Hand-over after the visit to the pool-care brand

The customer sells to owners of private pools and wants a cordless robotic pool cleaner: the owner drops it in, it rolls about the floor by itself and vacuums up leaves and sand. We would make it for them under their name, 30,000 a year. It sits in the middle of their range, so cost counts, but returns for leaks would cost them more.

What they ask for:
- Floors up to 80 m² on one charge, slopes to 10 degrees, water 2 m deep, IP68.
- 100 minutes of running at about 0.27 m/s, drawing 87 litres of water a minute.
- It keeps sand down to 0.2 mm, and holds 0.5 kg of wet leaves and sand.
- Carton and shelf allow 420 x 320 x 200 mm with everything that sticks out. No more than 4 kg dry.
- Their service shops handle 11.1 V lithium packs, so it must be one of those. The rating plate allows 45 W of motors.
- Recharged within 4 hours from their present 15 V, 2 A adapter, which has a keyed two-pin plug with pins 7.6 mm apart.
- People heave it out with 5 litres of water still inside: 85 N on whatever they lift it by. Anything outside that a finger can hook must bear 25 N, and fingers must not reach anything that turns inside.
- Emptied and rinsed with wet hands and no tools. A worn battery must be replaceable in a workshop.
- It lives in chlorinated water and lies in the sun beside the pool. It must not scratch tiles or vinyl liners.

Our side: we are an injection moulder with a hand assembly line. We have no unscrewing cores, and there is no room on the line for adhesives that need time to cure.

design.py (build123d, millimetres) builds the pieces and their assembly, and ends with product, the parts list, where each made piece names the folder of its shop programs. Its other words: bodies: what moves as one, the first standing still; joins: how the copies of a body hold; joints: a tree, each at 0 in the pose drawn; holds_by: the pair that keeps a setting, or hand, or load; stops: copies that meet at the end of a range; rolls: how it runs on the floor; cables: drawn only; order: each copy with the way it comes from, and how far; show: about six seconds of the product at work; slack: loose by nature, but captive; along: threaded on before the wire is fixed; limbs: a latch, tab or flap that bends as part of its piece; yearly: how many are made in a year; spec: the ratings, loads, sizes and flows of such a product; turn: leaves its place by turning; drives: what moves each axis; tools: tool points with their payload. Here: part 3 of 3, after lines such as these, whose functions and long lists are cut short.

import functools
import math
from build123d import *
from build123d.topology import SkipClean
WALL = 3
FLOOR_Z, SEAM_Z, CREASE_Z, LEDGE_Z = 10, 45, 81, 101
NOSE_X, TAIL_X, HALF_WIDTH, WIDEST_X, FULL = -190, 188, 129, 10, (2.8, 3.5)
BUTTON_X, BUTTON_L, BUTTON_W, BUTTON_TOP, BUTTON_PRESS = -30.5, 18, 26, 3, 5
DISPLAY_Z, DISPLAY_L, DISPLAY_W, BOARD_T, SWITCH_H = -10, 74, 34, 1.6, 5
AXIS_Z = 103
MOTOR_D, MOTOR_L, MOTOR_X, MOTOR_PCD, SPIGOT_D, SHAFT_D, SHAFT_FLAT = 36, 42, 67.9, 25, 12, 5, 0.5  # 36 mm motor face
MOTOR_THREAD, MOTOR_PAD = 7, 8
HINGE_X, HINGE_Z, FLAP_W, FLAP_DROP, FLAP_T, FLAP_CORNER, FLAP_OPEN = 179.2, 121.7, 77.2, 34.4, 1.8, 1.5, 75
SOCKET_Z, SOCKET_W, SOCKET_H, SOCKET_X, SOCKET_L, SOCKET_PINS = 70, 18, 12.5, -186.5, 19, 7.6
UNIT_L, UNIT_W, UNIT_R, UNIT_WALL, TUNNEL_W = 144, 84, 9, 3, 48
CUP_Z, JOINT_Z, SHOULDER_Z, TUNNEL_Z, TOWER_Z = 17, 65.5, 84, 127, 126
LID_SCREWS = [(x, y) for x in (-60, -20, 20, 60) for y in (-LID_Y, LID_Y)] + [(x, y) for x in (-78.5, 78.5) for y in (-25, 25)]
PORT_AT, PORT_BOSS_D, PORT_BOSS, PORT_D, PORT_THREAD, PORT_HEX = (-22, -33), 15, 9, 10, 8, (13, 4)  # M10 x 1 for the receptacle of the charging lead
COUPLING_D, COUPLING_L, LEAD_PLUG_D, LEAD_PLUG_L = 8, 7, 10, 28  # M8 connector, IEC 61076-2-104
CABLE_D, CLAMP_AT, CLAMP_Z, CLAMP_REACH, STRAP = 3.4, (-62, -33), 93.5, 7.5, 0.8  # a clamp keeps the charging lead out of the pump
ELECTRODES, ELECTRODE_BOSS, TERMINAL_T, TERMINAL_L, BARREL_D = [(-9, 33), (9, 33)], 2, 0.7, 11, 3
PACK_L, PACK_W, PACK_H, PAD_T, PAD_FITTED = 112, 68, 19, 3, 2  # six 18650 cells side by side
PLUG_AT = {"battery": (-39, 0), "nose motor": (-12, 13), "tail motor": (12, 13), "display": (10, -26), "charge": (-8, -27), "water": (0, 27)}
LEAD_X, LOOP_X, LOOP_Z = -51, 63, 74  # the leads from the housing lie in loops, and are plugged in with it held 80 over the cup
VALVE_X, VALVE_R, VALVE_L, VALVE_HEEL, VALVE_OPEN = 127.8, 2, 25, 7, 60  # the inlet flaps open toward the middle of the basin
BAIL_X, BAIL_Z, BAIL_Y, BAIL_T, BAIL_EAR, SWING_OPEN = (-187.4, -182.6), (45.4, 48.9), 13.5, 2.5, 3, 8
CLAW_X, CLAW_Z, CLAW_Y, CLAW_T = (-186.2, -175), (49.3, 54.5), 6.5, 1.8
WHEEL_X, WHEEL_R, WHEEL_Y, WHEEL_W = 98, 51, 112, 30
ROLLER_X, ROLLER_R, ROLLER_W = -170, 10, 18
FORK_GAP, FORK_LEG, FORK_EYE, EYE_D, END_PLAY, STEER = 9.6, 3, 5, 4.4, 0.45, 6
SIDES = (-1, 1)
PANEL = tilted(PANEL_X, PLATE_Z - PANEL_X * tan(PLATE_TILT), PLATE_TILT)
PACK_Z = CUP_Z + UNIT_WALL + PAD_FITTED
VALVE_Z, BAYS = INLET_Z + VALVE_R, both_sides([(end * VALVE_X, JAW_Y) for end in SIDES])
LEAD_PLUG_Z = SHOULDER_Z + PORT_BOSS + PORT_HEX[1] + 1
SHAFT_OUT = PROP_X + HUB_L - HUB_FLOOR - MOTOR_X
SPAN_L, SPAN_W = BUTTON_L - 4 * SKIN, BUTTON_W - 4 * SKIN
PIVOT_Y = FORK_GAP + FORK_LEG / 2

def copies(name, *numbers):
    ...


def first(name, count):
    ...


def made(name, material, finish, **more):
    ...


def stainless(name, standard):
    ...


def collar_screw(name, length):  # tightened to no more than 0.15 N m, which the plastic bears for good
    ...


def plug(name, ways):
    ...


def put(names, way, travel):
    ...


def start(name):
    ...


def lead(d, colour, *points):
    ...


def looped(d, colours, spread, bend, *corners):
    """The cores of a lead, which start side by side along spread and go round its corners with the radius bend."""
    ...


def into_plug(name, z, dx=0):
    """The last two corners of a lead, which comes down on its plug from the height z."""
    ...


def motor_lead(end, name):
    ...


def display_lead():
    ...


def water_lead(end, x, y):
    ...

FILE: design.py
def charge_lead():
    (x, y), (plug_x, plug_y) = PORT_AT, PLUG_AT["charge"]
    return looped(1.2, ("black", "red"), (0, 1, 0), 5, (x, y, SHOULDER_Z + PORT_BOSS - PORT_THREAD), (x, y, LOOP_Z), (-LOOP_X, y, LOOP_Z),
                  (-LOOP_X, plug_y + 12, LOOP_Z), (plug_x, plug_y + 12, LOOP_Z), *into_plug("charge", LOOP_Z))


UP, DOWN = [0, 0, 1], [0, 0, -1]
ENDS, WHEELS = list(zip((1, 2), SIDES, ("nose", "tail"))), list(zip((1, 2), SIDES, ("left", "right")))
BLACK, GREY, TRIM = "#1c1c1e plastic", "#68707c plastic", "#4a4b4e plastic"
MOTOR = "brushless motor 3642, 12 V 22 W, 2600 rpm, two ball bearings, stainless shaft"
BARREL_Z, LEAD_TOP = SHOULDER_Z - UNIT_WALL - BARREL_D / 2, LEAD_PLUG_Z + LEAD_PLUG_L
CLAMP_EYE = (CLAMP_AT[1] - CLAMP_REACH, CLAMP_Z + CABLE_D / 2 + STRAP)

product = {
    "name": "Cordless robotic pool cleaner",
    "yearly": 30000,
    "pieces": {
        **made("Shell", "ASA", BLACK), **made("Tub", "ASA", GREY), **made("Handle", "ASA", TRIM), **made("Outlet flap", "ASA", TRIM),
        **made("Nozzle", "ABS", BLACK), **made("Shroud", "ABS", BLACK), **made("Propeller", "PP-GF30", BLACK),
        **made("Housing", "PC-ABS", GREY), **made("Battery cup", "PC-ABS", GREY), **made("Battery cover", "PC-ABS", GREY),
        **made("Lid seal", "silicone", "white rubber"), **made("Battery pad", "foam", "black foam"), **made("Filter gasket", "foam", "black foam"),
        **made("Latch", "ASA", GREY), **made("Nose catch", "ASA", GREY),
        **made("Panel", "PC-ABS", TRIM), **made("Button", "TPE", "#74797f rubber"), **made("Light bar", "PC", "#00a9dc plastic"),
        **made("Main board", "FR4", "green plastic"), **made("Display board", "FR4", "green plastic"),
        **made("Filter frame", "PP", GREY), **made("Filter mesh", "fabric", "white fabric"), **made("Inlet flap", "ABS", GREY),
        **made("Scraper", "rubber EPDM", "black rubber"), **made("Drain flap", "silicone", "black rubber"), **made("Trim weight", "stainless steel 316", "stainless steel"),
        **made("Wheel hub", "ASA", "#7d8694 plastic"), **made("Tyre", "TPE", "black rubber"), **made("Hub cap", "ASA", "#2a2a2b plastic"),
        **made("Wheel bush", "acetal (POM)", "white plastic"), **made("Stub axle", "stainless steel 316", "stainless steel"),
        **made("Roller", "acetal (POM)", BLACK), **made("Roller fork", "acetal (POM)", BLACK), **made("Roller pin", "stainless steel 316", "stainless steel"),
        "Motor stator": {"bought": MOTOR, "finish": "black paint", "grams": 135,
                         "threads": [{"male": False, "d": 3, "pitch": 0.5, "from": [side * MOTOR_PCD / 2, 0, 0], "to": [side * MOTOR_PCD / 2, 0, -MOTOR_THREAD]} for side in SIDES]},
        "Motor rotor": {"bought": MOTOR, "material": "stainless steel 316", "finish": "stainless steel", "grams": 55,
                        "threads": [{"male": False, "d": 2.5, "pitch": 0.45, "from": [0, 0, SHAFT_OUT], "to": [0, 0, SHAFT_OUT - 7]}]},
        "Shaft seal": {"bought": "double-lip shaft seal TC 5x15x6, stainless spring", "material": "rubber FKM", "finish": "black rubber", "grams": 2},
        "Screw seal": {"bought": "ORING 3x1", "material": "rubber EPDM", "finish": "black rubber"},
        "Receptacle seal": {"bought": "ORING 10x1", "material": "rubber EPDM", "finish": "black rubber"},
        **stainless("Flap pin", "half-length grooved pin ISO 8745, 2 x 20"),  # the grooved half sits in the flap; its ridges aren't drawn
        "Ring terminal": {"bought": "crimp ring terminal M3, 0.5 mm2, tinned", "material": "copper", "finish": "tin", "grams": 0.4},
        "Cable clamp": {"bought": "P-clip for 3.5 mm cable, 8 wide", "material": "PA6", "finish": "black plastic", "grams": 0.3},
        "Battery pack": {"bought": "lithium-ion pack 3S2P 18650, 11.1 V 4000 mAh, with protection board and thermistor", "finish": "blue plastic", "grams": 290},
        "Charging socket": {"bought": "potted keyed two-pin charging socket 15 V 2 A, with its lead", "material": "PA6", "finish": "#3a3d48 plastic", "grams": 6},
        "Lead receptacle": {"bought": "M8 panel receptacle, IP68, 4 A, M10 x 1, with two leads", "material": "stainless steel 316", "finish": "stainless steel", "grams": 6,
                            "threads": [{"male": True, "d": PORT_D, "pitch": 1, "from": [0, 0, 0], "to": [0, 0, -PORT_THREAD]},
                                        {"male": True, "d": COUPLING_D, "pitch": 1, "from": [0, 0, PORT_HEX[1]], "to": [0, 0, PORT_HEX[1] + COUPLING_L]}]},
        "Lead plug": {"bought": "M8 cable plug, IP68, 4 A, moulded onto the socket's lead", "material": "PA6", "finish": "black plastic", "grams": 5,
                      "threads": [{"male": False, "d": COUPLING_D, "pitch": 1, "from": [0, 0, 0], "to": [0, 0, COUPLING_L - 1]}]},
        "Drying sachet": {"bought": "silica gel sachet 2 g", "finish": "white plastic", "grams": 2},
        **plug("Battery plug", 5), **plug("Motor plug", 3), **plug("Signal plug", 2), **plug("Display plug", 6),
        **stainless("Handle screw", "TAPPING 3.5x13"), **stainless("Nozzle screw", "TAPPING 3.5x13"), **stainless("Weight screw", "TAPPING 3.5x13"),
        **stainless("Unit screw", "TAPPING 3.5x16"), **stainless("Fork screw", "TAPPING 3.5x13"), **stainless("Display screw", "TAPPING 2.2x6.5"),
        **stainless("Lid screw", "TAPPING 2.9x13"), **stainless("Latch screw", "TAPPING 2.9x13"),
        **stainless("Socket screw", "TAPPING 2.9x13"), **stainless("Cover screw", "TAPPING 2.9x9.5"), **stainless("Board screw", "TAPPING 2.9x9.5"),
        **stainless("Shroud screw", "TAPPING 2.9x9.5"), **stainless("Clamp screw", "TAPPING 2.9x9.5"),
        **collar_screw("Motor screw", 16), **stainless("Propeller screw", "ISO7045 M2.5x8"),  # both are bought with a nylon locking patch
        **collar_screw("Electrode", 12), **stainless("Electrode nut", "ISO10511 M3"), **stainless("Weight washer", "ISO7089 M4"),
        **stainless("Axle clip", "DIN6799 6"), **stainless("Roller clip", "DIN6799 3.2"),
    },
    "bodies": {
        "frame": ["Tub-1"],
        **{f"{name} propeller": [f"Motor rotor-{n}", f"Propeller-{n}", f"Propeller screw-{n}"] for n, _, name in ENDS},
        **{f"{name} flap": [f"Outlet flap-{n}", *copies("Flap pin", 2 * n - 1, 2 * n)] for n, _, name in ENDS},
        **{f"{name} inlet": [f"Inlet flap-{n}"] for n, _, name in ENDS},
        **{f"{name} wheel": [f"Wheel hub-{n}", f"Tyre-{n}", f"Hub cap-{n}", f"Wheel bush-{n}"] for n, _, name in WHEELS},
        "roller pin": ["Roller pin-1", "Roller clip-1"],
        "roller": ["Roller-1"],
    },
    "joins": [
        ["Panel-1", "Housing-1", "weld"], ["Light bar-1", "Panel-1", "weld"], ["Button-1", "Panel-1", "overmould"], ["Filter frame-1", "Filter mesh-1", "overmould"],
        ["Battery pad-1", "Battery cup-1", "glue"], ["Battery pad-2", "Battery cover-1", "glue"], ["Drying sachet-1", "Battery cover-1", "glue"],
        ["Filter gasket-1", "Battery cup-1", "glue"], ["Filter frame-1", "Tub-1", "snap"], ["Latch-1", "Tub-1", "snap"], ["Roller clip-1", "Roller pin-1", "snap"],
        ["Display plug-1", "Display board-1", "solder"],  # here and below only the header is soldered, and the plug pulls out of it
        *[[name, "Main board-1", "solder"] for name in ("Battery plug-1", "Display plug-2", *first("Motor plug", 2), *first("Signal plug", 2))],
        *[[f"Flap pin-{n}", f"Outlet flap-{(n + 1) // 2}", "press"] for n in range(1, 5)],
        *[join for n in (1, 2) for join in (
            [f"Inlet flap-{n}", "Tub-1", "snap"], [f"Scraper-{n}", "Tub-1", "snap"], [f"Drain flap-{n}", "Tub-1", "snap"], [f"Stub axle-{n}", "Tub-1", "press"],
            [f"Shaft seal-{n}", "Housing-1", "press"], [f"Wheel bush-{n}", f"Wheel hub-{n}", "snap"], [f"Tyre-{n}", f"Wheel hub-{n}", "overmould"],
            [f"Hub cap-{n}", f"Wheel hub-{n}", "snap"], [f"Axle clip-{n}", f"Stub axle-{n}", "snap"])],
    ],
    "joints": [
        *[{"name": f"{name} propeller", "type": "hinge", "on": "frame", "moves": f"{name} propeller", "at": [end * MOTOR_X, 0, AXIS_Z], "axis": [end, 0, 0]} for _, end, name in ENDS],
        *[{"name": f"{name} flap", "type": "hinge", "on": "frame", "moves": f"{name} flap", "at": [end * HINGE_X, 0, HINGE_Z], "axis": [0, -end, 0],
           "range": [0, FLAP_OPEN], "holds_by": "load"} for _, end, name in ENDS],
        *[{"name": f"{name} inlet", "type": "hinge", "on": "frame", "moves": f"{name} inlet", "at": [end * VALVE_X, 0, VALVE_Z], "axis": [0, end, 0],
           "range": [0, VALVE_OPEN], "holds_by": "load"} for _, end, name in ENDS],
        *[{"name": f"{name} wheel", "type": "hinge", "on": "frame", "moves": f"{name} wheel", "at": [WHEEL_X, side * (WHEEL_Y + WHEEL_W / 2), WHEEL_R], "axis": [0, 1, 0]}
          for _, side, name in WHEELS],
        # the pin lies loose between its head and its clip, and turns a little as it rolls along the slot
        {"name": "steer", "type": "hinge", "on": "frame", "moves": "roller pin", "at": [ROLLER_X, PIVOT_Y, ROLLER_R], "axis": UP, "range": [0, STEER], "holds_by": "load", "slack": True},
        {"name": "roller", "type": "hinge", "on": "roller pin", "moves": "roller", "at": [ROLLER_X, 0, ROLLER_R], "axis": [0, 1, 0]},
    ],
    "stops": [
        *[{"joint": f"{name} flap", "at": at, "between": [f"Outlet flap-{n}", f"Nozzle-{n}"]} for n, _, name in ENDS for at in (0, FLAP_OPEN)],
        *[{"joint": f"{name} inlet", "at": at, "between": [f"Inlet flap-{n}", "Tub-1"]} for n, _, name in ENDS for at in (0, VALVE_OPEN)],
        *[{"joint": "steer", "at": at, "between": ["Roller pin-1", "Roller fork-1"]} for at in (0, STEER)],
    ],
    "limbs": [{"name": "button", "of": "Button-1", "box": [[-SPAN_L / 2, -SPAN_W / 2, DISPLAY_Z], [SPAN_L / 2, SPAN_W / 2, BUTTON_TOP + 1]],
               "at": list(PANEL.from_local_coords((BUTTON_X, -SPAN_W / 2, BUTTON_TOP - 1))), "axis": list(-PANEL.x_dir), "range": [0, BUTTON_PRESS]}],
    "drives": [{"joint": f"{name} propeller", "by": [f"Motor stator-{n}", f"Motor rotor-{n}"], "rated": 0.06, "peak": 0.08, "speed": 2600 * 6} for n, _, name in ENDS],
    "tools": [{"on": "Tub-1", "at": [0, 0, FLOOR_Z + WALL], "payload_kg": 0.5}],  # the basin full of wet leaves and sand
    "rolls": {"along": [1, 0, 0], "wheels": [["left wheel", "Tyre-1"], ["right wheel", "Tyre-2"], ["roller", "Roller-1"]]},

    # Rails. Battery 11.1 V, 3 A peak: pack -> battery lead (two ways a pole, and the thermistor) -> 5 A fuse -> switch Q1 -> drivers U3 and U4, buzzer.
    #   One motor runs at a time. When the cleaner is off, Q1 is open and the pack gives under 0.1 mA.
    #   Logic 3.3 V, 50 mA: fuse -> regulator U1 (0.47 W, 30 K) -> controller U2, motion sensor U5, display board.
    #   Charge 15 V, 1.5 A from an adapter: socket -> two-core lead -> M8 plug and receptacle -> diodes D1 and D3, which keep both pins dead under water -> charger U6.
    #   The red core is plus, on pin 1 of J5; the black one is minus, on pin 2.
    #   U6 gives 1.5 A and then 12.6 V, watches the thermistor, and stops by itself. The controller keeps Q1 open while the adapter is in.
    # Heat: a motor loses 5 W for half the time, a driver 1 W; it leaves through the unit's walls, which stand in the pumped water.
    # Nose and tail motor: sensorless drivers U3 and U4 (2 A, 3 A peak), three cores each; no brake and no encoder.
    #   On both, blue is U (pin 3), yellow V and green W (pin 1), so that each propeller throws its water outward.
    # Button and light bar: controller, six cores. Water sensor: controller, one lead to each electrode. Button or dry electrodes open Q1.
    "cables": [
        *looped(1.6, ("black", "black", "white", "red", "red"), (0, 1, 0), 5.5, (LEAD_X, 0, PACK_Z + PACK_H), (LEAD_X, 0, LOOP_Z - 2), *into_plug("battery", LOOP_Z - 2)),
        *[core for _, end, name in ENDS for core in motor_lead(end, f"{name} motor")],
        *[core for end, spot in zip(SIDES, ELECTRODES) for core in water_lead(end, *spot)],
        *display_lead(), *charge_lead(),
        lead(CABLE_D, "black", ((SOCKET_X + SOCKET_L, 0, SOCKET_Z), (1, 0, 0)), ((-135, -22, 68), (1, -0.8, 0)), ((-100, -41, 86), (1, 0, 0.6)),
             *[((CLAMP_AT[0] + x, *CLAMP_EYE), (1, 0, 0)) for x in (-5, 5)], ((PORT_AT[0] - 24, PORT_AT[1] - 5, LEAD_TOP - 14), UP), ((PORT_AT[0] - 24, PORT_AT[1] - 4, LEAD_TOP), UP),
             ((PORT_AT[0] - 12, PORT_AT[1] - 2, LEAD_TOP + 12), (1, 0.2, 0)), ((*PORT_AT, LEAD_TOP), DOWN)),
    ],
    "order": [
        {"group": "panel", "steps": [
            start("Panel-1"), put("Button-1", list(PANEL.z_dir), 15),
            *[put(names, list(-PANEL.z_dir), 25) for names in ("Light bar-1", "Display board-1", first("Display screw", 2), "Display plug-1")]]},
        {"group": "pumps", "steps": [
            start("Housing-1"), put("@panel", list(PANEL.z_dir), 25),
            *[put(names, UP, 20) for names in ("Receptacle seal-1", "Lead receptacle-1", copies("Screw seal", 5, 6), first("Electrode", 2))],
            put(first("Ring terminal", 2), DOWN, 25), put(first("Electrode nut", 2), DOWN, 25),
            *[step for n, end, _ in ENDS for step in (
                {"put": [f"Motor stator-{n}", f"Motor rotor-{n}"], "path": [[-end * (SHAFT_OUT + 3), 0, 0], [0, 0, -70]]},
                *[put(copies(name, 2 * n - 1, 2 * n), [end, 0, 0], 25) for name in ("Screw seal", "Motor screw")],
                put(f"Shaft seal-{n}", [end, 0, 0], 45), put(f"Shroud-{n}", [end, 0, 0], 40), put(copies("Shroud screw", 2 * n - 1, 2 * n), [end, 0, 0], 60),
                put(f"Propeller-{n}", [end, 0, 0], 30), put(f"Propeller screw-{n}", [end, 0, 0], 20))]]},
        {"group": "unit", "steps": [
            start("Battery cup-1"),
            *[put(names, UP, 50) for names in (
                "Battery pad-1", "Battery pack-1", "Battery pad-2", "Battery cover-1", first("Cover screw", 4), "Drying sachet-1", "Main board-1", first("Board screw", 2),
                ["Battery plug-1", "Display plug-2", *first("Motor plug", 2), *first("Signal plug", 2)], "Lid seal-1", "@pumps")],
            *[put(names, DOWN, 60) for names in (first("Lid screw", len(LID_SCREWS)), "Filter gasket-1")],
            *[put(names, UP, 20) for names in ("Lead plug-1", "Cable clamp-1", "Clamp screw-1")]]},  # the socket's lead goes on after the leak test
        *[{"group": f"{name} nozzle", "steps": [
            start(f"Nozzle-{n}"), put(f"Outlet flap-{n}", UP, 45), put(f"Flap pin-{2 * n - 1}", [0, -1, 0], 25), put(f"Flap pin-{2 * n}", [0, 1, 0], 25)]}
          for n, end, name in ENDS],
        {"group": "top", "steps": [
            start("Shell-1"), put("Handle-1", UP, 40), put(first("Handle screw", 4), DOWN, 70),
            *[{"put": [f"@{name} nozzle"], "path": [[-end * 3.6, 0, -3.6], [-end * 14, 0, 0], [0, 0, -100]]} for _, end, name in ENDS],
            put(first("Nozzle screw", 4), DOWN, 80), put("@unit", DOWN, 120), put(first("Unit screw", 4), DOWN, 130),
            {"put": ["Charging socket-1"], "path": [[9, 0, 0], [0, 0, -70]]},
            *[put(names, DOWN, 70) for names in ("Nose catch-1", first("Socket screw", 2), "Latch-1", first("Latch screw", 2))]]},
        *[{"group": f"{name} wheel", "steps": [start(f"Wheel hub-{n}"), put(f"Tyre-{n}", [0, -side, 0], 35), put(f"Wheel bush-{n}", [0, -side, 0], 30)]} for n, side, name in WHEELS],
        {"group": "castor", "steps": [start("Roller fork-1"), put("Roller-1", DOWN, 30), put("Roller pin-1", [0, 1, 0], 35), put("Roller clip-1", DOWN, 15)]},
        {"group": "filter", "steps": [start("Filter mesh-1"), put("Filter frame-1", UP, 30)]},
        start("Tub-1"),
        *[step for n, side, name in WHEELS for step in (
            put(f"@{name} wheel", [0, side, 0], 35), put(f"Stub axle-{n}", [0, side, 0], 45), put(f"Axle clip-{n}", UP, 70), put(f"Hub cap-{n}", [0, side, 0], 15))],
        put("@castor", DOWN, 50), put(first("Scraper", 2), DOWN, 20), put(first("Drain flap", 2), DOWN, 20),
        *[put(names, UP, 60) for names in ("Fork screw-1", first("Trim weight", 2), first("Weight washer", 2), first("Weight screw", 2), first("Inlet flap", 2), "@filter")],
        {"put": ["@top"], "turn": {"at": [NOSE_X, 0, SEAM_Z], "axis": [0, -1, 0], "angle": SWING_OPEN}, "path": [[CLAW_X[0] - BAIL_X[1] - 0.2, 0, 0], [0, 0, 110]]},
    ],
    "show": [
        {"move": {"button": BUTTON_PRESS}, "seconds": 0.2},
        {"move": {"button": 0}, "light": True, "seconds": 0.3},
        {"move": {"tail flap": FLAP_OPEN, "nose inlet": VALVE_OPEN, "tail inlet": VALVE_OPEN, "tail propeller": 720}, "seconds": 0.6},
        {"move": {"tail propeller": 5040, "roll": -300, "steer": STEER}, "seconds": 1.8, "steady": True},
        {"move": {"tail flap": 0, "nose flap": FLAP_OPEN, "nose propeller": 720}, "seconds": 0.6},
        {"move": {"nose propeller": 5040, "roll": 0, "steer": 0}, "seconds": 1.8, "steady": True},
        {"move": {"nose flap": 0, "nose inlet": 0, "tail inlet": 0}, "seconds": 0.8},
    ],
    "spec": {"size": [378, 290, None], "grams": 3100, "volts": 11.1, "watts": 45, "ip": 68, "run_hours": 1.67,  # the watts are those of both motors
             "loads": [{"on": "Handle-1", "newtons": 85, "way": UP},  # lifted out with 5 litres of water
                       *[{"joint": f"{name} flap", "newtons": 25} for _, _, name in ENDS]]},  # a finger hooks the open flap
}
